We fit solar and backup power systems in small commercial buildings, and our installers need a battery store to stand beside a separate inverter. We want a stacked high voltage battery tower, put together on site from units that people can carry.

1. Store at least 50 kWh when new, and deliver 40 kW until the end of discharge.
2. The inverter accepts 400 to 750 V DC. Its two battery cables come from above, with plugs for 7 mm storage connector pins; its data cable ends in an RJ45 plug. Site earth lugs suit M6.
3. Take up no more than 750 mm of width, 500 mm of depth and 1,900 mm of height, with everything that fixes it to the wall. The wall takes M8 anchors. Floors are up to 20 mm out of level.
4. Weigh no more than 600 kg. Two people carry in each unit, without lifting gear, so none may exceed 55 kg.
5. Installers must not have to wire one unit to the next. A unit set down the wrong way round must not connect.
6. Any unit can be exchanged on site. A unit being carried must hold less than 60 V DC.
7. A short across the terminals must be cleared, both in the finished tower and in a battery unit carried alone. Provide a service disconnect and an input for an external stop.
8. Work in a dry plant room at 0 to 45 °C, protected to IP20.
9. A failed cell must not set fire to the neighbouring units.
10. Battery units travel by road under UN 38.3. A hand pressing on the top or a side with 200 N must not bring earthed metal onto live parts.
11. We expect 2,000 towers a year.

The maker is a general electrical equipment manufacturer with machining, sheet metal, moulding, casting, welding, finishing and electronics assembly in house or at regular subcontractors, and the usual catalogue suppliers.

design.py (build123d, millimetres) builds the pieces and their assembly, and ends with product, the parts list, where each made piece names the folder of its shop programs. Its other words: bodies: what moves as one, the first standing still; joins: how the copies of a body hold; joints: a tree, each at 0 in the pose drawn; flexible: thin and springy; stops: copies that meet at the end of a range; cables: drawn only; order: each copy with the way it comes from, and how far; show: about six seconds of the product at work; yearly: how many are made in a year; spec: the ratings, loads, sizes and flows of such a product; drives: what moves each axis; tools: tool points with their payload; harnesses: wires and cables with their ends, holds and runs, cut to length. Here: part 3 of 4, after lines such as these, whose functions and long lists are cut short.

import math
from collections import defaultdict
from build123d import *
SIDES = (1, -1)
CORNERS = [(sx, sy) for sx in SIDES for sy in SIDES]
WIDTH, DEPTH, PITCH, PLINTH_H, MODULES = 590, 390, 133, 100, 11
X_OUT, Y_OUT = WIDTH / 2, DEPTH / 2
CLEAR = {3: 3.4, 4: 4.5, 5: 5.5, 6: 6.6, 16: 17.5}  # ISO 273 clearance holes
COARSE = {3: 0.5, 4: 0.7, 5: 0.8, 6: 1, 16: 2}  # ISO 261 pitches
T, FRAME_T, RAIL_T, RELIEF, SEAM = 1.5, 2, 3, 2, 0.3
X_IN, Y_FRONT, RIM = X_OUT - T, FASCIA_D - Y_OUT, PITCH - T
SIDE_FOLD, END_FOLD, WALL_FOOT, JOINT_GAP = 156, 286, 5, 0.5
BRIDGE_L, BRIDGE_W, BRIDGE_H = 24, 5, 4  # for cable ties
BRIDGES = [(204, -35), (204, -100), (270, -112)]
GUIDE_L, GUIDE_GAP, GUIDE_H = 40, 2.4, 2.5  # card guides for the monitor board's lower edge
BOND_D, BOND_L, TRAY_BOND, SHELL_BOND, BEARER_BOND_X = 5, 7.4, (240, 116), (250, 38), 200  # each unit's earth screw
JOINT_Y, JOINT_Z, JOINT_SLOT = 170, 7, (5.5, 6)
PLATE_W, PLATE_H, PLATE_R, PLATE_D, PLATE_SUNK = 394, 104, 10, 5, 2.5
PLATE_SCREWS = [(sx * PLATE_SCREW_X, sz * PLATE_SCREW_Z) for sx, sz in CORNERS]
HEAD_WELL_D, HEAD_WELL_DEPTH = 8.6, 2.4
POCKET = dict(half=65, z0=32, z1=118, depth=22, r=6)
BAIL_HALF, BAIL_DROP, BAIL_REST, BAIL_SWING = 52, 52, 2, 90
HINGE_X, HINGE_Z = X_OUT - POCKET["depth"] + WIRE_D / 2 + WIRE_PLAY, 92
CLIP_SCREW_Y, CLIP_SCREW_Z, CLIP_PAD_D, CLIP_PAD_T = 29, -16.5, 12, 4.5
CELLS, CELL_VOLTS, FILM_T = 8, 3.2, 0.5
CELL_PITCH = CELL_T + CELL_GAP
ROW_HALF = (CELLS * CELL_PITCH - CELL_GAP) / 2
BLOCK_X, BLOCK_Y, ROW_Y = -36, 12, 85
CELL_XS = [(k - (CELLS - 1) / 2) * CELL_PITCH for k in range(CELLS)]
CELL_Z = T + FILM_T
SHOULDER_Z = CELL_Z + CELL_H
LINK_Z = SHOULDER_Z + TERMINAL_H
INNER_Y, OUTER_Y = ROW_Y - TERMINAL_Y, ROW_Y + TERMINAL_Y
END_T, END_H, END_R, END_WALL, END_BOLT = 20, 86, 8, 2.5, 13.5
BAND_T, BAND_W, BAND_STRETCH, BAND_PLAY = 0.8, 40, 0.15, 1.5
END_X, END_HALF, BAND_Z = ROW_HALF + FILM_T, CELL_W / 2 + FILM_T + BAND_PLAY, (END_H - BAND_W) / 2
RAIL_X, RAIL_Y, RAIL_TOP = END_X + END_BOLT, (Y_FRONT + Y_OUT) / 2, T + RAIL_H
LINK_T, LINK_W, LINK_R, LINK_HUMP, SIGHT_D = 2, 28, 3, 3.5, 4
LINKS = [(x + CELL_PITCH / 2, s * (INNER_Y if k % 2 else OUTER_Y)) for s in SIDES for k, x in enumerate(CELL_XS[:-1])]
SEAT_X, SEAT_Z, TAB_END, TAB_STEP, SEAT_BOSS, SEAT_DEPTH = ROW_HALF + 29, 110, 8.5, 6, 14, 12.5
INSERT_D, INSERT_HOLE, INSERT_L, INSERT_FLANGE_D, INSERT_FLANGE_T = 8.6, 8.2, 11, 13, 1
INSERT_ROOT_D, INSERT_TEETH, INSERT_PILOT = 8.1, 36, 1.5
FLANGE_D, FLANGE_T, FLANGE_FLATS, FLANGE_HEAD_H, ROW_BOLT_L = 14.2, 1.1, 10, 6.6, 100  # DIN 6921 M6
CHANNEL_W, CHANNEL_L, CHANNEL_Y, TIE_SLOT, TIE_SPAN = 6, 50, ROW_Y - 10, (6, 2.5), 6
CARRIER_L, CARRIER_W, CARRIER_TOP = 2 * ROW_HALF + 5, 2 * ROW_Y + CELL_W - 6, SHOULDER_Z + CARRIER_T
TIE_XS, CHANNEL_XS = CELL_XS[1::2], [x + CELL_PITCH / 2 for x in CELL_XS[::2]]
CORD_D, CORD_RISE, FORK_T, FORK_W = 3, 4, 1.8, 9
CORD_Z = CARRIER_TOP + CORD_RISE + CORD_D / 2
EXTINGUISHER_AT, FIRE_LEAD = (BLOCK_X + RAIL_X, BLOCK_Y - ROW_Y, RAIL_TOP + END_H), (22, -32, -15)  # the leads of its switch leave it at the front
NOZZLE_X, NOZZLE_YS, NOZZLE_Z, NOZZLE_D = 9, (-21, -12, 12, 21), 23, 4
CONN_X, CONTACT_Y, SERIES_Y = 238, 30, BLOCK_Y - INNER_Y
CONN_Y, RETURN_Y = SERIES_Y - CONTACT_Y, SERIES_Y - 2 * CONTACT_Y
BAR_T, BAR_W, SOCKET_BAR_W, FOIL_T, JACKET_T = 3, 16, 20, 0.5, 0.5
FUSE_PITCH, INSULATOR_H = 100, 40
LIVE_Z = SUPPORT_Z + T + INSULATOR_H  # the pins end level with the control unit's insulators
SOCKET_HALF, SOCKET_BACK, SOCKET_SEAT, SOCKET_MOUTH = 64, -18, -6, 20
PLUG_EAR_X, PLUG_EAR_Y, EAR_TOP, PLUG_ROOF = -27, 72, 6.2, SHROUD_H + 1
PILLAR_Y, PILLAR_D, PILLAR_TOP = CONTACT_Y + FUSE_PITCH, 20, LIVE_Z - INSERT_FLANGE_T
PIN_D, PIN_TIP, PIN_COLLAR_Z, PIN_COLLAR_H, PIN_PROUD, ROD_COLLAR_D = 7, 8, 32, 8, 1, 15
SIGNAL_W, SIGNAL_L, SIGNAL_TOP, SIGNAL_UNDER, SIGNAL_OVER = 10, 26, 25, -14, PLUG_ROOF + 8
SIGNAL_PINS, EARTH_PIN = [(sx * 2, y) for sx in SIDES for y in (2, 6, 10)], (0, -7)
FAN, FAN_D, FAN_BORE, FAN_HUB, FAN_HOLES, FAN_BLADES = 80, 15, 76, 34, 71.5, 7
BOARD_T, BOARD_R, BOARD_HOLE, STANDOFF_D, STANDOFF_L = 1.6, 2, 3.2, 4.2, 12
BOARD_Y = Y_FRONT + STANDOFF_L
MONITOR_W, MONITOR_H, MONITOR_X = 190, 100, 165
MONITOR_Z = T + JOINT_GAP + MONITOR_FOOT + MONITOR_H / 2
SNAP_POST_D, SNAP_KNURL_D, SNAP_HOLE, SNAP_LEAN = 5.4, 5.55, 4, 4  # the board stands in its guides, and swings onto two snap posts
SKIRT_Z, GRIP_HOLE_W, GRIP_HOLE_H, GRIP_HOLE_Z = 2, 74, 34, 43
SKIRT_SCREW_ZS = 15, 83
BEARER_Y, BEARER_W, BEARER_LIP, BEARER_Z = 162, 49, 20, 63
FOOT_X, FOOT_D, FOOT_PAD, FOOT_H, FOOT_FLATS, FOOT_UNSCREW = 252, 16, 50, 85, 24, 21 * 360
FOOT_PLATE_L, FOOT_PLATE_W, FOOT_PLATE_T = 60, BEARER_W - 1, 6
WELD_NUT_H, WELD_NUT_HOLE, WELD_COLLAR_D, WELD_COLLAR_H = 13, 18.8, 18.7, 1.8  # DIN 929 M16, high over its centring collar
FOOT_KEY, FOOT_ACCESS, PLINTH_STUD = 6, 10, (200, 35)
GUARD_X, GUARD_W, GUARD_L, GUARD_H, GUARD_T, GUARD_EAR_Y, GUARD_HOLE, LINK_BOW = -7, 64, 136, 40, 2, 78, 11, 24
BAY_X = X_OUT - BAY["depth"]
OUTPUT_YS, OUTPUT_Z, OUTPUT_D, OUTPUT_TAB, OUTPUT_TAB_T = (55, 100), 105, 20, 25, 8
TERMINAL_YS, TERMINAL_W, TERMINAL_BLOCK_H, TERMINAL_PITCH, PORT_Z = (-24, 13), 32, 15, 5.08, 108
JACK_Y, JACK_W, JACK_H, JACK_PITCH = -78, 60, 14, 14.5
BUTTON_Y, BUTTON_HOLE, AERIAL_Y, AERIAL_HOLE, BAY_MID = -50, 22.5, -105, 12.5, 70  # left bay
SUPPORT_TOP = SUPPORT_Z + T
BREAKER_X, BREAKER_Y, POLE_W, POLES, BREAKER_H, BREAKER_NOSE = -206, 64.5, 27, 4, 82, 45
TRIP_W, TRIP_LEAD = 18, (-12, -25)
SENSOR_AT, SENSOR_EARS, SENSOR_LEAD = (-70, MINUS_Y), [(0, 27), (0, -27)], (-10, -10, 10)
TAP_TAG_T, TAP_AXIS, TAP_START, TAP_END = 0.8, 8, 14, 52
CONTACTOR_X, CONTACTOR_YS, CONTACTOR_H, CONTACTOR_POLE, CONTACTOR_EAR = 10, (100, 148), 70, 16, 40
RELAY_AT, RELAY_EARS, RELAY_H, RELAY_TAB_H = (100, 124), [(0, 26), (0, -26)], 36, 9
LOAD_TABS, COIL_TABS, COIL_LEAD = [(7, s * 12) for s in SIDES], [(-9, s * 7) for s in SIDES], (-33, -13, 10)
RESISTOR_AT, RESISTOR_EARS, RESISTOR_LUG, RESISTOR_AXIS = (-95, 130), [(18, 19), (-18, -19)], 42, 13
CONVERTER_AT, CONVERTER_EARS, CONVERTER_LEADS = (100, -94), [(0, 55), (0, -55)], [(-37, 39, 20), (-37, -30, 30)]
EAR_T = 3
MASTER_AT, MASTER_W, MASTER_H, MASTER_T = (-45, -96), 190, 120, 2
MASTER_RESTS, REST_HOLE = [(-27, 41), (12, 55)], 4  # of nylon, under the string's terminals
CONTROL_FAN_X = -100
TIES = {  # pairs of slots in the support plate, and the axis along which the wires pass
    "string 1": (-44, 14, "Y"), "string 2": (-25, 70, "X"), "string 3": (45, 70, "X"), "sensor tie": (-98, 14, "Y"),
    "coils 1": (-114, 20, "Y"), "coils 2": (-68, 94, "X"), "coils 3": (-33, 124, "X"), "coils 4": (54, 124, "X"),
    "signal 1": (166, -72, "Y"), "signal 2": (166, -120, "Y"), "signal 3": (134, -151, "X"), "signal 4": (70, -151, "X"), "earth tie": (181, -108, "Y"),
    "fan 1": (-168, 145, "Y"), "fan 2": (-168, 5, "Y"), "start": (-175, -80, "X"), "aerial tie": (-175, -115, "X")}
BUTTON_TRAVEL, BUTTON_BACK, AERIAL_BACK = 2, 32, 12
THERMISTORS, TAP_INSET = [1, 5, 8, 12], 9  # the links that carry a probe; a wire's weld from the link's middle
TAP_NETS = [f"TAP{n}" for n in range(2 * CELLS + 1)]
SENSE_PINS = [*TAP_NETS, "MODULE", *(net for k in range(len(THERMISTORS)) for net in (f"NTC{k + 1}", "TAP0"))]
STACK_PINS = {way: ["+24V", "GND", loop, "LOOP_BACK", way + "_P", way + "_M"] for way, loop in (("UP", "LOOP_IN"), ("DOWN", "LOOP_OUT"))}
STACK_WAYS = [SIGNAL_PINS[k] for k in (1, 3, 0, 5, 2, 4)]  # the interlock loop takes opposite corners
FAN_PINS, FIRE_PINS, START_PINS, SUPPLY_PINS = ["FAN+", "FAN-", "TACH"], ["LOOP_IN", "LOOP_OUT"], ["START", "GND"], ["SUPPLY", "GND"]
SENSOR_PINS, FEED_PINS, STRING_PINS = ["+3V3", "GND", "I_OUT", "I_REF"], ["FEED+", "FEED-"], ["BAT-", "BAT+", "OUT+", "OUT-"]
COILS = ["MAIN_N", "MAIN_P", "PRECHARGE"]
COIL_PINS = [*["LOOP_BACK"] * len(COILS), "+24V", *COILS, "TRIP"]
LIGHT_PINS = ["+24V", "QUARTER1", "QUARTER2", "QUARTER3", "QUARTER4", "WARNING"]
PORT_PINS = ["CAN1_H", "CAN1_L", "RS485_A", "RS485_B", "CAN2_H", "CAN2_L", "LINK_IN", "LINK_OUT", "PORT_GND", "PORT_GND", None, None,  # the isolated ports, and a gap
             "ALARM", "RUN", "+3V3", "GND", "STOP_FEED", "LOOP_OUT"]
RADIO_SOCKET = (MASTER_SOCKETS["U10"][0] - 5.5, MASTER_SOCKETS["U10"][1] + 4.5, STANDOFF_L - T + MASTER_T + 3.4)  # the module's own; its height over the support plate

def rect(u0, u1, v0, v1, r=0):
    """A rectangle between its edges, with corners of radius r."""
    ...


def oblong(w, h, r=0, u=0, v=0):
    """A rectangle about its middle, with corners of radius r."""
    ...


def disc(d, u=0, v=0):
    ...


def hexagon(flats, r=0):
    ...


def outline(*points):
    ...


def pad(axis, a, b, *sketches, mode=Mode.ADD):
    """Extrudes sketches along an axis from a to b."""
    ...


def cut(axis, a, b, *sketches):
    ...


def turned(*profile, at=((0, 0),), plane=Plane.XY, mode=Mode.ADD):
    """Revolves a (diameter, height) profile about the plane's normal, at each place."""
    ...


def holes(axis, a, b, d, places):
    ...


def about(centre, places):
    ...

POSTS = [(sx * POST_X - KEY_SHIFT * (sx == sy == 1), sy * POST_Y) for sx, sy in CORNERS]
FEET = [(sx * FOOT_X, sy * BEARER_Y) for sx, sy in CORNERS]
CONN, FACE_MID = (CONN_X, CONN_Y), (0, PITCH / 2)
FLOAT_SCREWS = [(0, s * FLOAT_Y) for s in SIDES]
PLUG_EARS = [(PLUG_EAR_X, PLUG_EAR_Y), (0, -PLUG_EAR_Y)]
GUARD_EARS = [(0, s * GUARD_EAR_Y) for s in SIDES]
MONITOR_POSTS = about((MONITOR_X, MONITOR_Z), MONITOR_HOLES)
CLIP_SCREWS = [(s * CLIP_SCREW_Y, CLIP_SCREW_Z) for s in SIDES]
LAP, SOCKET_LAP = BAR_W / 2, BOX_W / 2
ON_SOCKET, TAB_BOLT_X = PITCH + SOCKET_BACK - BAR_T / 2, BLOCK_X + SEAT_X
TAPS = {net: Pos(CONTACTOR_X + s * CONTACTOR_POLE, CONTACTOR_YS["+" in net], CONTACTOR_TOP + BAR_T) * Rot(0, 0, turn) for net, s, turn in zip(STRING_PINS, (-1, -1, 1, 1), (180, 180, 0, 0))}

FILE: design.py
def make_tap_fuse():
    """IEC 60269 size 10 x 38, with a tag for the bolt, which is its origin, and an IEC 61210 tab."""
    with BuildPart() as fuse:
        pad("Z", 0, TAP_TAG_T, rect(-7, TAP_START, -7, 7, 1))
        pad("X", TAP_START - TAP_TAG_T, TAP_START, rect(-5, 5, 0, TAP_AXIS + 3))
        pad("X", TAP_START, TAP_END, disc(10.3, 0, TAP_AXIS))
        pad("X", TAP_END, TAP_END + RELAY_TAB_H, oblong(6.3, TAP_TAG_T, 0, 0, TAP_AXIS))
        cut("Z", 0, TAP_TAG_T, disc(CLEAR[6]))
    return fuse.part


def make_current_sensor():
    """The insulated bar passes through it without touching."""
    bar_z = INSULATOR_H + BAR_T / 2
    with BuildPart() as sensor:
        pad("X", -8, 8, rect(-20, 20, 0, bar_z + 15, 2))
        pad("Z", 0, EAR_T, oblong(12, 66, 5))
        pad("X", SENSOR_LEAD[0], 0, oblong(10, 4, 2, *SENSOR_LEAD[1:]))
        cut("X", -8, 8, oblong(21.5, 12, 2, 0, bar_z))
        holes("Z", 0, EAR_T, CLEAR[4], SENSOR_EARS)
    return sensor.part


def make_insulator():
    with BuildPart() as insulator:
        turned((0, -7), (6, -7), (6, 0), (20, 0), (20, INSULATOR_H), (6, INSULATOR_H), (6, INSULATOR_H - 12), (0, INSULATOR_H - 12))
        pad("Z", 12, 28, hexagon(24))
    return insulator.part


def make_contactor():
    poles = [(s * CONTACTOR_POLE, 0) for s in SIDES]
    with BuildPart() as contactor:
        pad("Z", 0, CONTACTOR_H - 4, oblong(64, 40, 5))
        pad("Z", 0, EAR_T, oblong(2 * CONTACTOR_EAR + 14, 16, 6))
        pad("Z", CONTACTOR_H - 4, CONTACTOR_H, *[disc(14, *p) for p in poles])
        pad("Z", CONTACTOR_H - 4, CONTACTOR_H + 10, oblong(2, 36))  # barrier between the poles
        pad("X", COIL_LEAD[0], 0, oblong(6, 4, 2, *COIL_LEAD[1:]))  # outlet of the coil's leads
        holes("Z", CONTACTOR_H - 12, CONTACTOR_H, 6, poles)
        holes("Z", 0, EAR_T, CLEAR[5], [(s * CONTACTOR_EAR, 0) for s in SIDES])
    return contactor.part


def make_precharge_relay():
    with BuildPart() as relay:
        pad("Z", 0, RELAY_H, oblong(30, 40, 2))
        pad("Z", 0, EAR_T, oblong(12, 64, 5))
        pad("Z", RELAY_H, RELAY_H + RELAY_TAB_H, *[oblong(6.3, 0.8, 0, *p) for p in LOAD_TABS], *[oblong(4.8, 0.8, 0, *p) for p in COIL_TABS])  # IEC 61210 tabs
        holes("Z", 0, EAR_T, CLEAR[4], RELAY_EARS)
    return relay.part


def make_precharge_resistor():
    with BuildPart() as resistor:
        pad("X", -32, 32, rect(-13, 13, 0, 25, 2), rect(-24, 24, 0, EAR_T))
        cut("X", -32, 32, *[rect(y - 1, y + 1, 22, 25) for y in (-7.5, -2.5, 2.5, 7.5)])
        pad("X", -RESISTOR_LUG, RESISTOR_LUG, disc(4, 0, RESISTOR_AXIS))
        holes("Z", 0, EAR_T, CLEAR[4], RESISTOR_EARS)
    return resistor.part


def make_converter():
    with BuildPart() as converter:
        pad("Z", 0, 38, oblong(70, 98, 2))
        pad("Z", 0, EAR_T, oblong(30, 122, 3))
        for x, y, z in CONVERTER_LEADS:
            pad("X", x, 0, oblong(16, 6, 3, y, z))  # grommets
        holes("Z", 0, EAR_T, CLEAR[4], CONVERTER_EARS)
    return converter.part


def make_output_socket():
    """Origin: on the bay's back wall, x outward."""
    with BuildPart() as socket:
        turned((0, -12), (OUTPUT_D, -12), (OUTPUT_D, 0), (28, 0), (28, 3), (21, 3), (21, 15), (19, 15), (19, 18), (21, 18), (21, 22),
               (11.8, 22), (11.8, 4), (PIN_D, 4), (PIN_D, 18), (0, 18), plane=Plane.YZ)
        pad("Z", -OUTPUT_TAB_T / 2, OUTPUT_TAB_T / 2, rect(-OUTPUT_TAB - LAP, -12, -LAP, LAP))
        holes("Z", -OUTPUT_TAB_T / 2, OUTPUT_TAB_T / 2, 6, [(-OUTPUT_TAB, 0)])
    return socket.part


def make_signal_terminal():
    """Origin: on the interface board."""
    ways = [(k - 2.5) * TERMINAL_PITCH for k in range(6)]
    with BuildPart() as terminal:
        pad("Z", 0, 25, oblong(TERMINAL_W, TERMINAL_BLOCK_H))
        cut("Z", 18, 25, *[oblong(3, 4, 0, x, -2) for x in ways])
        holes("Y", 4, TERMINAL_BLOCK_H / 2, 3.6, [(x, 21) for x in ways])
    return terminal.part


def make_data_jack():
    """Four IEC 60603-7 sockets. Origin: on the interface board."""
    ports = [(k - 1.5) * JACK_PITCH for k in range(4)]
    with BuildPart() as jack:
        pad("Z", 0, 16.5, oblong(JACK_W, JACK_H))
        cut("Z", 3, 16.5, *[oblong(11.9, 7, 0, x, 1.5) for x in ports], *[oblong(6, 3.5, 0, x, -3.5) for x in ports])
    return jack.part


def make_button_body():
    """IEC 60947-5-1 22 mm device. Origin: on the panel."""
    with BuildPart() as body:
        turned((0, -BUTTON_BACK), (18, -BUTTON_BACK), (18, -16), (22, -16), (22, 0), (28, 0), (26, 3), (17.1, 3), (17.1, -5), (0, -5))
    return body.part


def make_button_cap():
    with BuildPart() as cap:
        turned((0, BUTTON_TRAVEL - 5), (17, BUTTON_TRAVEL - 5), (17, 4.5), (16, 5), (0, 5))
    return cap.part


def make_aerial():
    with BuildPart() as aerial:
        turned((0, -AERIAL_BACK), (12, -AERIAL_BACK), (12, 0), (40, 0), (38, 15), (0, 15))
        fillet(aerial.edges().filter_by(GeomType.CIRCLE).group_by(Axis.Z)[-1], 5)
    return aerial.part


# Standard parts, with plain threads

def shank(d, length):
    return [(0, -length), (0.8 * d, -length), (d, 0.1 * d - length), (d, 0)]


def make_button_screw(d, length):
    head, high, key = {4: (7.6, 2.2, 2.5), 5: (9.5, 2.75, 3), 6: (10.5, 3.3, 4)}[d]
    with BuildPart() as screw:
        turned(*shank(d, length), (head, 0), (head, 0.15 * high), (0.85 * head, 0.5 * high), (0.45 * head + 0.2, high), (0, high))
        cut("Z", 0.4 * high, high, hexagon(key))
    return screw.part


def make_pan_screw(d, length, pointed=False):
    head, high = {3: (5.6, 2.4), 4: (8, 3.1), 5.5: (10.4, 4.5)}[d]
    tip = [(0, -length), (1, -length), (d, 0.8 * d - length), (d, 0)] if pointed else shank(d, length)
    with BuildPart() as screw:
        turned(*tip, (head, 0), (head, 0.45 * high), (0.6 * head, high), (0, high))
        cut("Z", 0.4 * high, high, oblong(0.5 * head, 0.8), oblong(0.8, 0.5 * head))
    return screw.part


def make_row_bolt():
    with BuildPart() as bolt:
        turned(*shank(6, ROW_BOLT_L), (FLANGE_D, 0), (FLANGE_D, FLANGE_T), (0, FLANGE_T))
        pad("Z", 0, FLANGE_HEAD_H, hexagon(FLANGE_FLATS))
    return bolt.part


def make_seat_insert():
    """Its pilot enters the moulded hole cold, its knurl melts into the wall. Origin: on its flange, which is on top."""
    knurl = [Vector((INSERT_ROOT_D if k % 2 else INSERT_D) / 2, 0).rotate(Axis.Z, 180 * k / INSERT_TEETH) for k in range(2 * INSERT_TEETH)]
    with BuildPart() as insert:
        turned((0, 0), (INSERT_FLANGE_D, 0), (INSERT_FLANGE_D, -INSERT_FLANGE_T), (INSERT_ROOT_D - 0.1, -INSERT_FLANGE_T), (INSERT_ROOT_D - 0.1, -INSERT_L), (0, -INSERT_L))
        pad("Z", INSERT_PILOT - INSERT_L, -INSERT_FLANGE_T, outline(*[(p.X, p.Y) for p in knurl]))
        cut("Z", -INSERT_L, 0, disc(6))
    return insert.part


def make_bar_bolt():
    """Origin: under its captive conical washer."""
    with BuildPart() as bolt:
        turned(*shank(6, 12.5), (14, 0), (14, 1), (10, 1.5), (0, 1.5))
        pad("Z", 1, 5.5, hexagon(10))
    return bolt.part


def make_earth_screw():
    """Origin: under its captive toothed washer."""
    with BuildPart() as screw:
        turned(*shank(BOND_D, BOND_L), (10, 0), (10, 0.6), (0, 0.6))
        pad("Z", 0.6, 4.1, hexagon(8))
    return screw.part


def make_nut(d, flats, high):
    with BuildPart() as nut:
        pad("Z", 0, high, hexagon(flats))
        cut("Z", 0, high, disc(d))
    return nut.part


def make_weld_nut():
    """Origin: on the face whose projections have melted down."""
    with BuildPart() as nut:
        pad("Z", 0, WELD_NUT_H - WELD_COLLAR_H, hexagon(FOOT_FLATS))
        pad("Z", -WELD_COLLAR_H, 0, disc(WELD_COLLAR_D))
        cut("Z", -WELD_COLLAR_H, WELD_NUT_H, disc(FOOT_D))
    return nut.part


def make_bush(d, outside, z0, z1):
    with BuildPart() as bush:
        turned((d, z0), (outside, z0), (outside, z1), (d, z1))
    return bush.part


def make_snap_post():
    neck, d = STANDOFF_L + BOARD_T + 0.1, SNAP_HOLE - 0.2
    with BuildPart() as post:
        turned((0, 0), (SNAP_KNURL_D, 0), (SNAP_KNURL_D, T), (SNAP_POST_D, T), (SNAP_POST_D, STANDOFF_L), (d, STANDOFF_L), (d, neck), (d + 1, neck), (d - 0.6, neck + 2), (0, neck + 2))
        cut("Z", STANDOFF_L / 2, neck + 2, oblong(1.2, 10))
    return post.part


def make_board_rest():
    """Origin: on the sheet that it snaps into."""
    stem = REST_HOLE - 0.1
    with BuildPart() as rest:
        turned((0, -T - 3), (stem - 1, -T - 3), (stem + 0.9, -T), (stem, -T), (stem, 0), (8, 0), (5, STANDOFF_L - T), (0, STANDOFF_L - T))
        cut("Z", -T - 3, 2, oblong(1.2, 10))
    return rest.part


def make_earth_stud():
    with BuildPart() as stud:
        turned((0, 0), (6, 0), (6, 15.4), (4.8, 16), (0, 16))
    return stud.part


# Where every copy stands, how it is joined, and in which order it goes in

UP, DOWN, FRONT, BACK, RIGHT, LEFT = (0, 0, 1), (0, 0, -1), (0, -1, 0), (0, 1, 0), (1, 0, 0), (-1, 0, 0)
HALF_TURN = {1: Rot(0, 0, 0), -1: Rot(0, 0, 180)}
places, bodies, joins, joints, stops, drives, order, cords, harnesses = defaultdict(list), {"stack": []}, [], [], [], [], [], [], []


def facing(way, x, y, z):
    """A place whose z points that way; on a wall, its y points up."""
    x_dir = {BACK: LEFT, RIGHT: BACK, LEFT: FRONT}.get(way, RIGHT)
    return Plane((x, y, z), x_dir, way).location


def placer(level):
    """Places copies in the frame of a unit whose underside is at that height, and gives their names."""
    def put(piece, *spots):
        first = len(places[piece]) + 1
        places[piece] += [Pos(0, 0, level) * spot for spot in spots]
        return [f"{piece}-{first + k}" for k in range(len(spots))]
    return put


def join(how, these, those):
    """Joins copies pair by pair, or all of them to one."""
    joins.extend([a, b, how] for a, b in zip(these, those * len(these)))


def step(copies, way=UP, travel=150):
    return {"put": copies, "from": list(way), "travel": travel}


def led(copies, *moves):
    return {"put": copies, "path": [list(m) for m in moves]}


def group(name, first, *steps):
    order.append({"group": name, "steps": [{"put": first}, *steps]})
    return ["@" + name]


# Wiring

def last(piece, back=0):
    """The copy placed last, or so many before it."""
    return f"{piece}-{len(places[piece]) - back}"


def end(on, by, at, out, **words):
    return {"on": on, "by": by, "at": at, "out": out, **words}


def header(board, ref, **words):
    return {"board": last(board), "ref": ref, **words}


def tie(on, at, along):
    return {"tie": last(on), "at": at, "along": along}


def covered(cover, *via):
    return {"via": via, "cover": cover}


def harness(name, level, after, ends, holds, runs, **conductors):
    """Ends, holds and the points of runs are in the frame of a unit whose underside is at that height."""
    lift = lambda p: [p[0], p[1], p[2] + level] if isinstance(p, tuple) else p
    for item in [*ends.values(), *holds.values()]:
        item |= {"at": lift(item["at"])} if "at" in item else {}
        item |= {"pins": {pin: lift(p) for pin, p in item["pins"].items()}} if "pins" in item else {}
    runs = [run if isinstance(run, dict) else {"via": run} for run in runs]
    harnesses.append({"name": name, "after": after, "ends": ends, "holds": holds, "runs": [run | {"via": [lift(p) for p in run["via"]]} for run in runs], **conductors})


def lead(nets, a, b, kinds, amps, first=1):
    """Wires from the pins of one end, counted from first, to those of another; a pin without a net stays empty."""
    kinds = iter(kinds)
    return [[net, f"{a}.{first + k}", f"{b}.{k + 1}", next(kinds), amps] for k, net in enumerate(nets) if net]


def coloured(size, colours):
    return [f"{size} {colour}" for colour in colours.split()]


STACK_WIRES, FAN_WIRES, EARTH_WIRE = coloured("AWG22 600 V", "red black yellow brown blue white"), coloured("AWG26", "red black yellow"), "6 mm2 green-yellow"
FUSIBLE_WIRE, FUSIBLE_L = "AWG36 silicone orange", 20


def signal_end(piece, z, out):
    """An insert's wires are crimped in before it is snapped into its housing."""
    return end(last(piece), "lead", (CONN_X, CONN_Y + SIGNAL_PINS[1][1], z), out, pins={str(k + 1): (*p, z) for k, p in enumerate(about(CONN, STACK_WAYS))})


def earth_end(piece, z, out):
    return end(last(piece), "lead", (CONN_X, CONN_Y + EARTH_PIN[1], z), out)


def wall_bond(spot, out):
    return end(last("Earth screw"), f"ring M{BOND_D}", (spot[0], Y_FRONT + T, spot[1]), out, row=BACK)


def sensing_harness(name, level):
    """A wire from each link and from four probes gathers along the carrier's middle, and drops between the tabs to the board.
    Every wire begins at its weld with a fusible link in a glass sleeve, which melts at about 5 A: a short anywhere in the harness parts it within 0.1 s, before the wire warms."""
    on_block = lambda x, y, z=LINK_Z + LINK_T + 0.5: (BLOCK_X + x, BLOCK_Y + y, z)
    inward, link = {1: FRONT, -1: BACK}, lambda n: last("Cell link", len(LINKS) - 1 - n)
    ends = {"board": header("Monitor board", "J1"), f"TAP{CELLS}": end(last("Row bridge"), "weld", on_block(CELL_XS[0] + TAP_INSET, INNER_Y - TAP_INSET), RIGHT)}
    holds = {f"tie {k}": tie("Busbar carrier", on_block(x, 0, CARRIER_TOP + 1.5 + 0.6 * k), RIGHT) for k, x in enumerate(TIE_XS)}
    holds |= {f"floor {k}": tie("Tray", (*p, T + BRIDGE_H + 4), FRONT) for k, p in enumerate(BRIDGES[:2])}
    holds["drop"] = {"by": "tape", "on": last("End plate", 1), "at": on_block(END_X + END_T + 4, -12, 88), "along": DOWN}

    def fused(tap, x, y, along):
        ends[tap + " splice"] = {"by": "splice", "at": on_block(x, y, LINK_Z + LINK_T + 2), "along": along}
        return [tap, FUSIBLE_L, tap + " splice"]

    runs = [[*fused(f"TAP{CELLS}", CELL_XS[0] + 24, 14, RIGHT), 35, "tie 0"], *([f"tie {k}", 106, f"tie {k + 1}"] for k in range(len(TIE_XS) - 1)),
            covered("sleeve", "tie 3", 80, (182, BLOCK_Y, 122), "drop", 100, "floor 0", 70, "floor 1", 75, "board")]
    for n, (x, y) in enumerate(LINKS):
        s, k = (1 if y > 0 else -1), n % (CELLS - 1)
        tap, gather = f"TAP{CELLS + s * (k + 1)}", f"tie {(k + 1) // 2}"
        ends[tap] = end(link(n), "weld", on_block(x + (35 if k % 2 else 14), y - s * TAP_INSET), inward[s])
        if k % 2:
            runs.append([*fused(tap, x + 43, s * 7, RIGHT), 38, gather])
        else:
            holds[f"channel {n}"] = {"by": "glue", "on": last("Busbar carrier"), "at": on_block(x, s * CHANNEL_Y, CARRIER_TOP + 0.6), "along": BACK}
            runs.append([*fused(tap, x + 8, y - s * 25, inward[s]), 45, on_block(x, s * (ROW_Y + 15), CARRIER_TOP + 1), f"channel {n}", 94, on_block(x, s * 20, CARRIER_TOP + 1), gather])
        if n in THERMISTORS:
            probe = f"NTC{THERMISTORS.index(n) + 1}"
            ends[probe] = end(link(n), "open", on_block(x + 17, y - s * TAP_INSET, LINK_Z + LINK_T + 1), inward[s])  # a bead thermistor, bonded to the link
            runs.append([probe, 75, gather])
    for tab, s, tap in (("End tab", -1, TAP_NETS[0]), ("Fuse tab", 1, TAP_NETS[-1])):
        ends[tap] = end(last(tab), "weld", on_block(CELL_XS[-1] - TAP_INSET - 2, s * (INNER_Y - TAP_INSET)), inward[s])
        runs.append([*fused(tap, CELL_XS[-1] - 15, s * 6, RIGHT), 18, "tie 3"])
    welds = [(tap, 1) for tap in TAP_NETS] + [(TAP_NETS[-1], 2)]
    far = [f"{tap} splice.{pin}" for tap, pin in welds] + [f"NTC{k + 1}.{leg}" for k in range(len(THERMISTORS)) for leg in (1, 2)]
    kinds = coloured("AWG26 PTFE", "black " + "white " * (len(TAP_NETS) - 2) + "red red " + "blue blue " * len(THERMISTORS))
    wires = [[net, f"board.{pin}", to, kind, 0.1] for pin, (net, to, kind) in enumerate(zip(SENSE_PINS, far, kinds), 1)]
    wires += [[net, f"{tap} splice.{pin}", f"{tap}.{pin}", FUSIBLE_WIRE, 0.1] for net, (tap, pin) in zip(SENSE_PINS, welds)]
    harness(name + " sensing", level, last("Row bolt"), ends, holds, runs, wires=wires)

def module_leads(name, level):
    """Supply, interlock and data pass, sleeved and held clear of the string, from the socket above through the board to the plug below; the extinguisher's switch lies in the interlock.
    Both earth contacts are wired to the case, the lower one along the band, clear under the extinguisher. The fan's lead is long enough to be unplugged with the fascia drawn forward."""
    above, below, pocket = ("Signal socket", PITCH + SIGNAL_UNDER, DOWN), ("Signal plug", SIGNAL_OVER, UP), X_OUT - POCKET["depth"] - FRAME_T
    ends = {"board": header("Monitor board", "J2"), "above": signal_end(*above), "below": signal_end(*below)}
    holds = {"fork": {"by": "tape", "on": last("Keyed side frame"), "at": (pocket - 6, CONN_Y - 10, 68), "along": FRONT}, "floor": tie("Tray", (*BRIDGES[2], T + BRIDGE_H + 6), FRONT)}
    runs = [covered("sleeve", "above", 70, "fork"), covered("sleeve", "below", 50, "fork"), covered("sleeve", "fork", 90, "floor", 58, "board")]
    wires = lead(STACK_PINS["UP"], "board", "above", STACK_WIRES, 1) + lead(STACK_PINS["DOWN"], "board", "below", STACK_WIRES, 1, len(STACK_WIRES) + 1)
    harness(name + " signal", level, last("Bar bolt"), ends, holds, runs, wires=wires)  # the data pairs are twisted inside the sleeve
    ends = {"above": earth_end(*above), "below": earth_end(*below), "upper ring": wall_bond(TRAY_BOND, RIGHT), "lower ring": wall_bond(TRAY_BOND, LEFT)}
    holds = {"wing": {"by": "tape", "on": last("Keyed side frame"), "at": (X_IN - FRAME_T - 3, -120, 108), "along": FRONT},
             "block": {"by": "tape", "on": last("Band"), "at": (BLOCK_X + END_X + END_T + BAND_T + 3, -100, 56), "along": FRONT}}
    runs = [["above", 110, (252, CONN_Y - 10, 96), "wing", 78, "upper ring"], ["below", 85, (216, -58, 60), "block", 130, (196, -144, 86), (198, -164, 114), "lower ring"]]
    harness(name + " earth", level, last("Earth screw"), ends, holds, runs, wires=[["PE", "above.1", "upper ring.1", EARTH_WIRE], ["PE", "below.1", "lower ring.1", EARTH_WIRE]])
    switch = end(last("Extinguisher"), "lead", tuple(Vector(EXTINGUISHER_AT) + Vector(FIRE_LEAD)), FRONT, row=UP)
    harness(name + " fire", level, last("Row bolt"), {"board": header("Monitor board", "J4"), "switch": switch}, {}, [["switch", 70, "board"]],
            wires=lead(FIRE_PINS, "board", "switch", coloured("AWG22", "yellow yellow"), 0.7))
    ends = {"board": header("Monitor board", "J3"), "fan": end(last("Fan frame"), "lead", (FAN / 2, Y_FRONT + FAN_D - 3, PITCH / 2 - 25), RIGHT, row=UP)}
    harness(name + " fan", level, last("Plate screw"), ends, {}, [["fan", 115, (56, Y_FRONT + FAN_D, 14), "board"]], wires=lead(FAN_PINS, "board", "fan", FAN_WIRES, 0.1))


def plinth_wiring():
    """A bridge closes the loop that feeds the contactors' coils at the foot of the stack; the earth contact is wired to the front bearer."""
    z = PLINTH_H + SIGNAL_UNDER
    ends = {name: end(last("Signal socket"), "lead", (*p, z), DOWN) for name, p in zip(("out", "back"), about(CONN, STACK_WAYS[2:4]))}
    harness("interlock bridge", 0, last("Signal socket"), ends, {}, [["out", 45, (CONN_X, CONN_Y + SIGNAL_PINS[1][1], z - 18), "back"]],
            wires=[["LOOP_OUT>LOOP_BACK", "out.1", "back.1", "AWG22 PTFE yellow", 0.7]])
    ends = {"contact": earth_end("Signal socket", z, DOWN), "ring": end(last("Earth screw"), f"ring M{BOND_D}", (BEARER_BOND_X, -BEARER_Y, BEARER_Z), BACK, row=DOWN)}
    harness("plinth earth", 0, last("Earth screw"), ends, {}, [["contact", 150, (CONN_X, CONN_Y + EARTH_PIN[1], PLINTH_H - GUARD_H - GUARD_T), (225, -80, 38), "ring"]],
            wires=[["PE", "contact.1", "ring.1", EARTH_WIRE]])


def control_wiring(level):
    """The string's voltage is tapped only through the four fuses on the contactors' bolts, and runs on sleeved silicone wire that shares no tie with the 24 V side."""
    on_plate = lambda at, x=0, y=0, z=0: (at[0] + x, at[1] + y, SUPPORT_TOP + z)
    master, live = lambda ref, **words: header("Master board", ref, **words), ["0.75 mm2 silicone orange"] * 4

    def wire(name, rise, ends, runs, mounts=(), **conductors):
        passed = [p for run in runs for p in (run["via"] if isinstance(run, dict) else run)]
        holds = {key: tie("Support plate", on_plate(at, z=rise), RIGHT if axis == "X" else BACK) for key, (*at, axis) in TIES.items() if key in passed}
        harness(name, level, last("Bar bolt"), ends, holds | dict(mounts), runs, **conductors)

    def tabs(names, width, spots):
        return {name: end(last("Precharge relay"), f"spade {width}", on_plate(RELAY_AT, *p, RELAY_H + 2), UP, row=RIGHT) for name, p in zip(names, spots)}

    taps = {net: end(last("Tap fuse", len(TAPS) - 1 - k), "spade 6.3", tuple((place * Pos(TAP_END + 2, 0, TAP_AXIS)).position), tuple(place.x_axis.direction), row=tuple(place.y_axis.direction))
            for k, (net, place) in enumerate(TAPS.items())}
    lugs = {name: end(last("Precharge resistor"), "solder", on_plate(RESISTOR_AT, s * (RESISTOR_LUG - 2), 0, RESISTOR_AXIS + 2), UP) for name, s in zip(("cold", "hot"), SIDES)}
    mounts = {name: {"by": "tape", "on": last("Contactor", 1), "at": on_plate((CONTACTOR_X, CONTACTOR_YS[0]), *p), "along": way}
              for name, p, way in (("front", (-26, -23, 50), UP), ("left", (-35, 8, 45), BACK), ("right", (35, 8, 45), BACK))}
    runs = [["board", 60, "string 1", 70, "string 2", 72, "string 3"], ["string 2", 56, "front", 130, (-50, 72, 96), (-88, 80, 104), "BAT-"], ["string 3", 145, (95, 76, 50), (112, 84, 92), "OUT-"],
            ["string 2", 75, "left", 120, (-88, 124, 80), "BAT+"], ["BAT+", 120, (-118, 156, 84), "hot"], ["cold", 85, "string 2"],
            ["string 3", 110, (90, 80, 50), "line"], ["string 3", 70, "right", 145, (122, 124, 92), "OUT+"], ["load", 50, "OUT+"]]
    wire("string", 3.5, {"board": master("J8", out=BACK), **taps, **lugs, **tabs(("load", "line"), 6.3, LOAD_TABS)}, [covered("orange sleeve", *run) for run in runs], mounts,
         wires=[*([net, f"board.{pin}", f"{net}.1", live[0], 0.2] for pin, net in enumerate(STRING_PINS, 1)),
                ["BAT+", "BAT+.1", "hot.1", live[0], 6], ["SOFT_START", "cold.1", "line.1", live[0], 6], ["OUT+", "load.1", "OUT+.1", live[0], 6]])  # 6 A at first, gone in a second
    sensor = end(last("Current sensor"), "lead", on_plate(SENSOR_AT, *SENSOR_LEAD), LEFT, row=BACK)
    wire("sensor", 2, {"board": master("J10"), "sensor": sensor}, [covered("twisted", "sensor", 40, "sensor tie", 135, (-100, -60, 56), "board")],
         wires=lead(SENSOR_PINS, "board", "sensor", coloured("AWG24", "red black white blue"), 0.03))
    inlet, outlet = (end(last("Converter"), "lead", on_plate(CONVERTER_AT, *p), LEFT, row=BACK, pitch=pitch) for p, pitch in zip(CONVERTER_LEADS, (10, 4)))
    wire("converter feed", 0, {"board": master("J9", out=RIGHT), "converter": inlet}, [["converter", 26, "board"]], wires=lead(FEED_PINS, "board", "converter", live, 0.2))
    wire("supply", 0, {"board": master("J1"), "converter": outlet}, [["converter", 44, (48, -128, 57), "board"]], wires=lead(SUPPLY_PINS, "board", "converter", coloured("AWG20", "red black"), 2.5))

    coils = {coil: end(last("Contactor", 1 - k), "lead", on_plate((CONTACTOR_X, y), *COIL_LEAD), LEFT, row=BACK) for k, (coil, y) in enumerate(zip(COILS, CONTACTOR_YS))}
    far = [*(f"{coil}.1" for coil in coils), "A1.1", "trip.1", *(f"{coil}.2" for coil in coils), "A2.1", "trip.2"]
    trip = end(last("Breaker"), "lead", (BREAKER_X + TRIP_LEAD[0], BREAKER_Y - POLES * POLE_W / 2 - TRIP_W - 2, BAY_MID + TRIP_LEAD[1]), FRONT, row=UP)
    wire("coils", 2.5, {"board": master("J4"), "trip": trip, **coils, **tabs(("A1", "A2"), 4.8, COIL_TABS)},
         [["board", 100, (-114, -32, 56), (-114, -12, 28), "coils 1", 104, (-108, 70, 27), "coils 2", 55, (-48, 105, 20), "coils 3", 90, "coils 4"], ["coils 2", 50, COILS[0]], ["coils 2", 70, (-44, 110, 27), COILS[1]],
          ["coils 4", 94, (74, 128, 50), (82, 131, 76), "A1"], ["coils 4", 94, (74, 120, 50), (82, 117, 76), "A2"], ["board", 135, (-160, -36, 62), "trip"]],
         wires=[[net, f"board.{pin}", to, "AWG22 red" if pin <= len(COILS) else "AWG22 black", 0.25] for pin, (net, to) in enumerate(zip(COIL_PINS, far), 1)])
    ends = {"stack": master("J2"), "ports": master("J3"), "below": signal_end("Signal plug", SIGNAL_OVER, UP), "bay": header("Interface board", "J1")}
    wire("control signal", 4.5, ends,
         [covered("sleeve", "below", 115, (216, CONN_Y + 4, 56), (190, CONN_Y + 4, 28), "signal 1", 50, "signal 2"), covered("sleeve", "bay", 130, (200, -100, 76), (170, -98, 36), "signal 2"),
          covered("braid", "signal 2", 51, "signal 3", 70, (102, -152, 26), "signal 4"),
          covered("twisted", "signal 4", 112, (52, -146, 45), (48, -127, 70), "stack"), covered("twisted", "signal 4", 112, (50, -156, 38), (15, -152, 55), "ports")],
         wires=lead(STACK_PINS["DOWN"], "stack", "below", STACK_WIRES, 1)
         + lead(PORT_PINS, "ports", "bay", coloured("AWG26", "blue white green white violet white grey brown black black yellow pink red black orange orange"), 0.7))
    wire("earth", 3, {"below": earth_end("Signal plug", SIGNAL_OVER, UP), "ring": wall_bond(SHELL_BOND, LEFT)}, [["below", 120, (216, CONN_Y - 7, 56), (196, -70, 26), "earth tie", 105, "ring"]],
         wires=[["PE", "below.1", "ring.1", EARTH_WIRE]])
    fan = end(last("Fan frame"), "lead", (CONTROL_FAN_X - FAN / 2, Y_OUT - FAN_D + 3, PITCH / 2 - 25), LEFT, row=UP)
    wire("control fan", 1.5, {"board": master("J5"), "fan": fan}, [["fan", 60, "fan 1", 145, "fan 2", 105, (-146, -58, 50), "board"]], wires=lead(FAN_PINS, "board", "fan", FAN_WIRES, 0.1))
    button = end(last("Start button"), "lead", (BUTTON_BACK - BAY_X, BUTTON_Y, BAY_MID), RIGHT)
    wire("start", 1.5, {"board": master("J6"), "button": button}, [["button", 90, "start", 75, (-145, -94, 50), "board"]],
         wires=lead(START_PINS, "board", "button", coloured("AWG24", "white black"), 0.01))
    wire("lamps", 0, {"board": master("J7"), "light": header("Light board", "J1")}, [["board", 128, (-62, -140, 62), (-20, -124, 57), (-2, -140, 55), "light"]],
         wires=lead(LIGHT_PINS, "board", "light", coloured("AWG24", "red white grey blue green yellow"), 0.05))
    ends = {"aerial": end(last("Aerial"), "lead", (AERIAL_BACK - BAY_X, AERIAL_Y, BAY_MID), RIGHT),
            "radio": end(last("Master board"), "U.FL", on_plate(MASTER_AT, *RADIO_SOCKET), UP, exit=LEFT)}
    wire("aerial", 1, ends, [["aerial", 100, "aerial tie", 65, (-142, -119, 34), "radio"]], cables=[{"kind": "coax 1.13", "d": 1.13, "from": "aerial", "to": "radio"}])


# Units

def socket_half(put, name, z, bar, ys):
    """The socket on top of a unit, built aside with its contacts bolted to their bar; and its shoulder screws."""
    housing, insert = put("Socket housing", Pos(*CONN, z)), put("Signal socket", Pos(*CONN, z))
    contacts = put("Power socket", *[Pos(CONN_X, y, z) for y in ys])
    bolts = put("Bar bolt", *[facing(DOWN, CONN_X, y, z + SOCKET_BACK - BAR_T) for y in ys])
    join("snap", insert, housing)
    socket = group(name + " socket", housing, step(contacts, DOWN, 60), step(bar, LEFT, 30), step(bolts + insert, DOWN, 60))
    return socket, put("Shoulder screw", *[Pos(*p, z) for p in about(CONN, FLOAT_SCREWS)])


def capped(put, name, piece, y):
    contact, cap = put(piece, Pos(CONN_X, y)), put("Pin cap", Pos(CONN_X, y, PIN_TIP))
    join("press", cap, contact)
    return group(name, contact, step(cap, DOWN, 20))


def plug_half(put, name, bars, ys, *steps):
    """The plug on a unit's floor, built aside with a bar or a fuse bolted on each pin; and its screws."""
    housing, insert = put("Plug housing", Pos(*CONN)), put("Signal plug", Pos(*CONN))
    pins = [capped(put, f"{name} pin {k}", "Power pin", y)[0] for k, y in enumerate(ys, 1)]
    bolts = put("Bar bolt", *[Pos(CONN_X, y, LIVE_Z + BAR_T) for y in ys])
    join("snap", insert, housing)
    plug = group(name + " plug", housing, *steps, step(pins, DOWN, 60), step(bars, UP, 30), step(bolts + insert, UP, 60))
    return plug, put("Housing screw", *[Pos(*p, EAR_TOP) for p in about(CONN, PLUG_EARS)])


def earth_screw(put, spot):
    return put("Earth screw", facing(BACK, spot[0], Y_FRONT + T, spot[1]))


def fit_fan(put, name, body, level, x, y, way):
    frame, rotor = (put(piece, facing(way, x, y, PITCH / 2)) for piece in ("Fan frame", "Fan rotor"))
    bodies[name] = rotor
    joints.append({"name": name, "type": "hinge", "on": body, "moves": name, "at": [x, y + way[1] * FAN_D / 2, level + PITCH / 2], "axis": BACK})
    drives.append({"joint": name, "by": frame + rotor, "rated": 0.002, "peak": 0.004, "speed": 18000, "brake": False})
    return frame + rotor


def front(put, plate):
    """A fascia, and the steps that screw the plate over it."""
    wall = Pos(0, Y_FRONT, PITCH / 2)
    screws = put("Plate screw", *[facing(FRONT, x, PLATE_SUNK + HEAD_WELL_DEPTH - Y_OUT, z) for x, z in about(FACE_MID, PLATE_SCREWS)])
    return put("Fascia", wall), [step(put(plate, wall), FRONT, 30), step(screws, FRONT, 30)]


def fit_handle(put, name, level, s):
    hinge = HALF_TURN[s] * Pos(HINGE_X, 0, HINGE_Z)
    hanging, out = hinge * Rot(0, -BAIL_REST, 0), (s, 0, 0)
    bail, grip, clip = put("Handle bail", hanging), put("Handle grip", hanging * Pos(0, 0, -BAIL_DROP)), put("Handle clip", hinge)
    x = X_OUT - POCKET["depth"] + CLIP_PAD_T
    screws = put("Clip screw", *[HALF_TURN[s] * facing(RIGHT, x, *p) for p in about((0, HINGE_Z), CLIP_SCREWS)])
    bodies[name] = bail + grip
    join("press", grip, bail)  # stretched by a tenth on the wire, and drawn relaxed
    joints.append({"name": name, "type": "hinge", "on": "stack", "moves": name, "at": [s * HINGE_X, 0, level + HINGE_Z], "axis": [0, -s, 0],
                   "range": [0, BAIL_SWING], "holds_by": "hand"})
    stops.append({"joint": name, "at": BAIL_SWING, "between": bail + clip})
    return [step(group(name, bail, {"put": grip, "along": bail[0]}), out, 40), step(clip, out, 40), step(screws, out, 40)]


def joint_screws(put, rear_packing=0):
    """Four screws through a unit's side walls into the tongues of the one below."""
    return [step(put("Joint screw", facing(way, way[0] * X_OUT, -JOINT_Y, JOINT_Z), facing(way, way[0] * (X_OUT + rear_packing), JOINT_Y, JOINT_Z)), way, 20)
            for way in (RIGHT, LEFT)]


def cell_row(put, name, y):
    """Cells and barriers are stacked in turn, and pressed to length. The liner is wrapped round the pressed row, whose split platens let go in turn as it passes.
    Then the end plates, held by pins in their hollows, press the row 1 shorter while the band is slipped on."""
    row = Pos(BLOCK_X, y)
    liner = put("Row liner", row * Pos(0, 0, CELL_Z))
    cells = put("Cell", *[row * Pos(x, 0, CELL_Z) * HALF_TURN[-1 if k % 2 else 1] for k, x in enumerate(CELL_XS)])
    barriers = put("Cell barrier", *[row * Pos(x + CELL_PITCH / 2, 0, CELL_Z) for x in CELL_XS[:-1]])
    plates = put("End plate", *[row * HALF_TURN[s] * Pos(END_X, 0, RAIL_TOP) for s in SIDES])
    band = put("Band", row * Pos(0, 0, RAIL_TOP + BAND_Z))
    join("glue", cells + plates, liner)
    join("glue", barriers, cells)
    join("clamp", band * 2, plates)  # slipped over the row in a press, and held by its own stretch
    stacked = [step([copy], RIGHT, 10) for pair in zip(barriers, cells[1:]) for copy in pair]
    return cells, group(name, cells[:1], *stacked, {"put": liner, "in_place": "wound"}, step(plates[:1], RIGHT, 30), step(plates[1:], LEFT, 30), step(band))


def cell_block(put, name):
    """Two rows in series: minus leaves the front row for the socket, plus the rear row for the fuse and the pin."""
    block = Pos(BLOCK_X, BLOCK_Y)
    (rear, rear_row), (fore, front_row) = (cell_row(put, f"{name} {row} row", BLOCK_Y + s * ROW_Y) for s, row in zip(SIDES, ("rear", "front")))
    carrier = put("Busbar carrier", block * Pos(0, 0, SHOULDER_Z))
    insert = put("Seat insert", block * Pos(SEAT_X, -INNER_Y, SEAT_Z))
    links = put("Cell link", *[block * Pos(*p, LINK_Z) for p in LINKS])
    bridge = put("Row bridge", block * Pos(CELL_XS[0], 0, LINK_Z) * Rot(0, 0, 90))
    tabs = [put(tab, block * Pos(CELL_XS[-1], s * INNER_Y, LINK_Z))[0] for tab, s in zip(("Fuse tab", "End tab"), SIDES)]
    join("press", insert, carrier)
    # Laser welds
    join("weld", links, rear[:-1] + fore[:-1])
    join("weld", links, rear[1:] + fore[1:])
    join("weld", bridge * 2 + tabs, [rear[0], fore[0], rear[-1], fore[-1]])
    return group(name + " block", rear_row, step(front_row, FRONT, 30), step(group(name + " carrier", carrier, step(insert, UP, 30)), UP, 40), step(links + bridge + tabs, UP, 30))


def heat_cord(level):
    """From the extinguisher over the front row's vents, and back over the rear row's."""
    z = level + CORD_Z
    stations = [((RAIL_X + NOZZLE_X, -ROW_Y, z), LEFT), ((CELL_XS[0], -ROW_Y, z), LEFT),
                ((-ROW_HALF, 25 - ROW_Y, z), BACK), ((-ROW_HALF, ROW_Y - 25, z), BACK), ((CELL_XS[0], ROW_Y, z), RIGHT), ((ROW_HALF - 10, ROW_Y, z), RIGHT)]
    cords.append({"d": CORD_D, "finish": "#c0281e plastic", "through": [["stack", [BLOCK_X + x, BLOCK_Y + y, z], way] for (x, y, z), way in stations]})


def battery_module(number):
    name, level = f"module {number}", PLINTH_H + (number - 1) * PITCH
    put = placer(level)
    tray, frames = put("Tray", Pos()), put("Keyed side frame", HALF_TURN[1]) + put("Side frame", HALF_TURN[-1])
    rails = put("Cross rail", *[Pos(BLOCK_X + s * RAIL_X, RAIL_Y, T) for s in SIDES])
    floor_film = put("Floor liner", Pos(BLOCK_X, BLOCK_Y, T))
    join("weld", frames + rails, tray)  # in a jig: frames by spot welds clear of their tongues, rails by stitches along the floor and fillets at both walls
    join("glue", floor_film, tray)

    snap_posts = put("Snap post", *[facing(BACK, x, Y_FRONT, z) for x, z in MONITOR_POSTS])
    board = put("Monitor board", facing(BACK, MONITOR_X, BOARD_Y, MONITOR_Z))
    swung_in = led(board, (0, 0, GUIDE_H + 1), (0, 30, 0), (0, 0, 140)) | {"turn": {"at": [MONITOR_X, BOARD_Y + BOARD_T, level + T + JOINT_GAP], "axis": LEFT, "angle": SNAP_LEAN}}
    join("press", snap_posts, tray)  # clinched
    join("snap", board * 2, snap_posts)

    extinguisher = put("Extinguisher", Pos(*EXTINGUISHER_AT))
    heat_cord(level)
    row_bolts = put("Row bolt", *[Pos(BLOCK_X + sx * RAIL_X, BLOCK_Y + sy * ROW_Y, RAIL_TOP + END_H + (T if sx > sy else 0)) for sx, sy in CORNERS])

    pillar = CONN_X, CONN_Y + PILLAR_Y
    fuse, insert = put("Module fuse", Pos(CONN_X, SERIES_Y + FUSE_PITCH / 2, LIVE_Z) * Rot(0, 0, 90)), put("Seat insert", Pos(*pillar, LIVE_Z))
    plug, plug_screws = plug_half(put, name, fuse, [SERIES_Y], step(insert, UP, 30))
    join("press", insert, [last("Plug housing")])
    rod = capped(put, name + " rod", "Return rod", RETURN_Y)
    socket, shoulder_screws = socket_half(put, name, PITCH, put("Negative bar", Pos()), [SERIES_Y])
    tab_bolts = put("Bar bolt", Pos(*pillar, LIVE_Z + BAR_T + LINK_T), Pos(TAB_BOLT_X, SERIES_Y, SEAT_Z + LINK_T + BAR_T))

    lid, film = put("Lid", Pos(0, 0, RIM)), put("Lid liner", Pos(0, 0, RIM - FILM_T))
    posts = put("Locating post", *[Pos(*p, PITCH) for p in POSTS])
    join("glue", film, lid)

    fascia, cover = front(put, "Front plate")
    fan = fit_fan(put, f"fan {number}", "stack", level, 0, Y_FRONT, BACK)
    join("snap", fan[:1], fascia)

    module = group(
        name, tray, led(rails[:1], (0, 0, BRIDGE_H + 0.5), (80, 0, 0), (0, 0, 140)), led(rails[1:], (-5, 0, 0), (0, 0, 140)), step(frames),
        led(floor_film, (0, 0, 5), (0, -8, 0), (0, 0, 140)), step(snap_posts, FRONT, 20), swung_in,
        step(plug, UP, 140), step(plug_screws), led(cell_block(put, name), (0, 0, 30), (0, -3, 0), (0, 0, 130)), step(extinguisher), step(row_bolts),
        step(group(name + " front", fascia, step(fan, BACK, 30)), FRONT, 40), *cover,
        step(rod), step(socket, UP, 100), step(tab_bolts), step(earth_screw(put, TRAY_BOND), BACK, 20),
        step(group(name + " lid", lid, step(film, DOWN, 20)), UP, 50), step(posts + shoulder_screws, UP, 50),
        *fit_handle(put, f"right handle {number}", level, 1), *fit_handle(put, f"left handle {number}", level, -1))
    sensing_harness(name, level)
    module_leads(name, level)
    return [step(module, UP, 60), *joint_screws(put)]


def plinth():
    put = placer(0)
    deck, skirt = put("Plinth deck", Pos()), put("Plinth skirt", Pos())
    bearers, cheeks = (put(piece, *HALF_TURN.values()) for piece in ("Plinth bearer", "Plinth cheek"))
    skirt_screws = [step(put("Skirt screw", *[facing(way, way[0] * X_OUT, -JOINT_Y, z) for z in SKIRT_SCREW_ZS]), way, 20) for way in (RIGHT, LEFT)]
    plates, nuts = (put(piece, *[facing(DOWN, *p, BEARER_Z - drop) for p in FEET]) for piece, drop in (("Foot plate", 0), ("Weld nut", FOOT_PLATE_T)))
    feet = put("Levelling foot", *[Pos(*p) for p in FEET])
    for k, (foot, spot) in enumerate(zip(feet, FEET), 1):
        bodies[f"foot {k}"] = [foot]
        joints.append({"name": f"foot {k}", "type": "screw", "on": "stack", "moves": f"foot {k}", "at": [*spot, BEARER_Z], "axis": DOWN,
                       "pitch": COARSE[FOOT_D], "range": [0, FOOT_UNSCREW], "comes_out": True})
    join("weld", cheeks + bearers, deck)
    join("weld", bearers * 2, sorted(cheeks * 2))
    join("weld", plates, bearers)
    join("weld", nuts, plates)
    link, guard = put("Return link", Pos(*CONN, PLINTH_H + SOCKET_BACK - BAR_T)), put("Link guard", Pos(*CONN, PLINTH_H))
    socket, shoulder_screws = socket_half(put, "plinth", PLINTH_H, link, [SERIES_Y, RETURN_Y])
    bond = put("Earth screw", facing(DOWN, BEARER_BOND_X, -BEARER_Y, BEARER_Z))
    stud, earth_nut = (put(piece, facing(BACK, PLINTH_STUD[0], y, PLINTH_STUD[1])) for piece, y in (("Earth stud", Y_OUT - T), ("Earth nut", Y_OUT)))
    guard_screws = put("Housing screw", *[facing(DOWN, *p, PLINTH_H - EAR_TOP) for p in about(CONN, GUARD_EARS)])
    posts = put("Locating post", *[Pos(*p, PLINTH_H) for p in POSTS])
    cups = put("Grip cup", *[facing(way, way[0] * X_OUT, 0, GRIP_HOLE_Z) for way in (RIGHT, LEFT)])
    join("press", stud, deck)  # clinched
    join("snap", cups, deck)
    plinth_wiring()
    frame = group("plinth frame", cheeks[:1], step(bearers, LEFT, 20), step(cheeks[1:], LEFT, 20), step(plates, DOWN, 80), step(nuts, DOWN, 80))
    return [{"put": group("plinth", deck, step(frame, DOWN, 140), step(feet, DOWN, 100), step(stud, FRONT, 30), step(earth_nut, BACK, 30), step(socket, DOWN, 140),
                          step(posts + shoulder_screws, UP, 50), step(guard, DOWN, 110), step(guard_screws + bond, DOWN, 110), step(cups[:1], RIGHT, 30), step(cups[1:], LEFT, 30),
                          step(skirt, FRONT, 50), *skirt_screws)}]


def fit_taps(put, nets):
    """A fuse under a contactor's bolt guards each thin wire that leaves it."""
    return [step(put("Tap fuse", *[TAPS[net] for net in nets]), UP, 40), step(put("Bar bolt", *[TAPS[net] * Pos(0, 0, TAP_TAG_T) for net in nets]), UP, 40)]
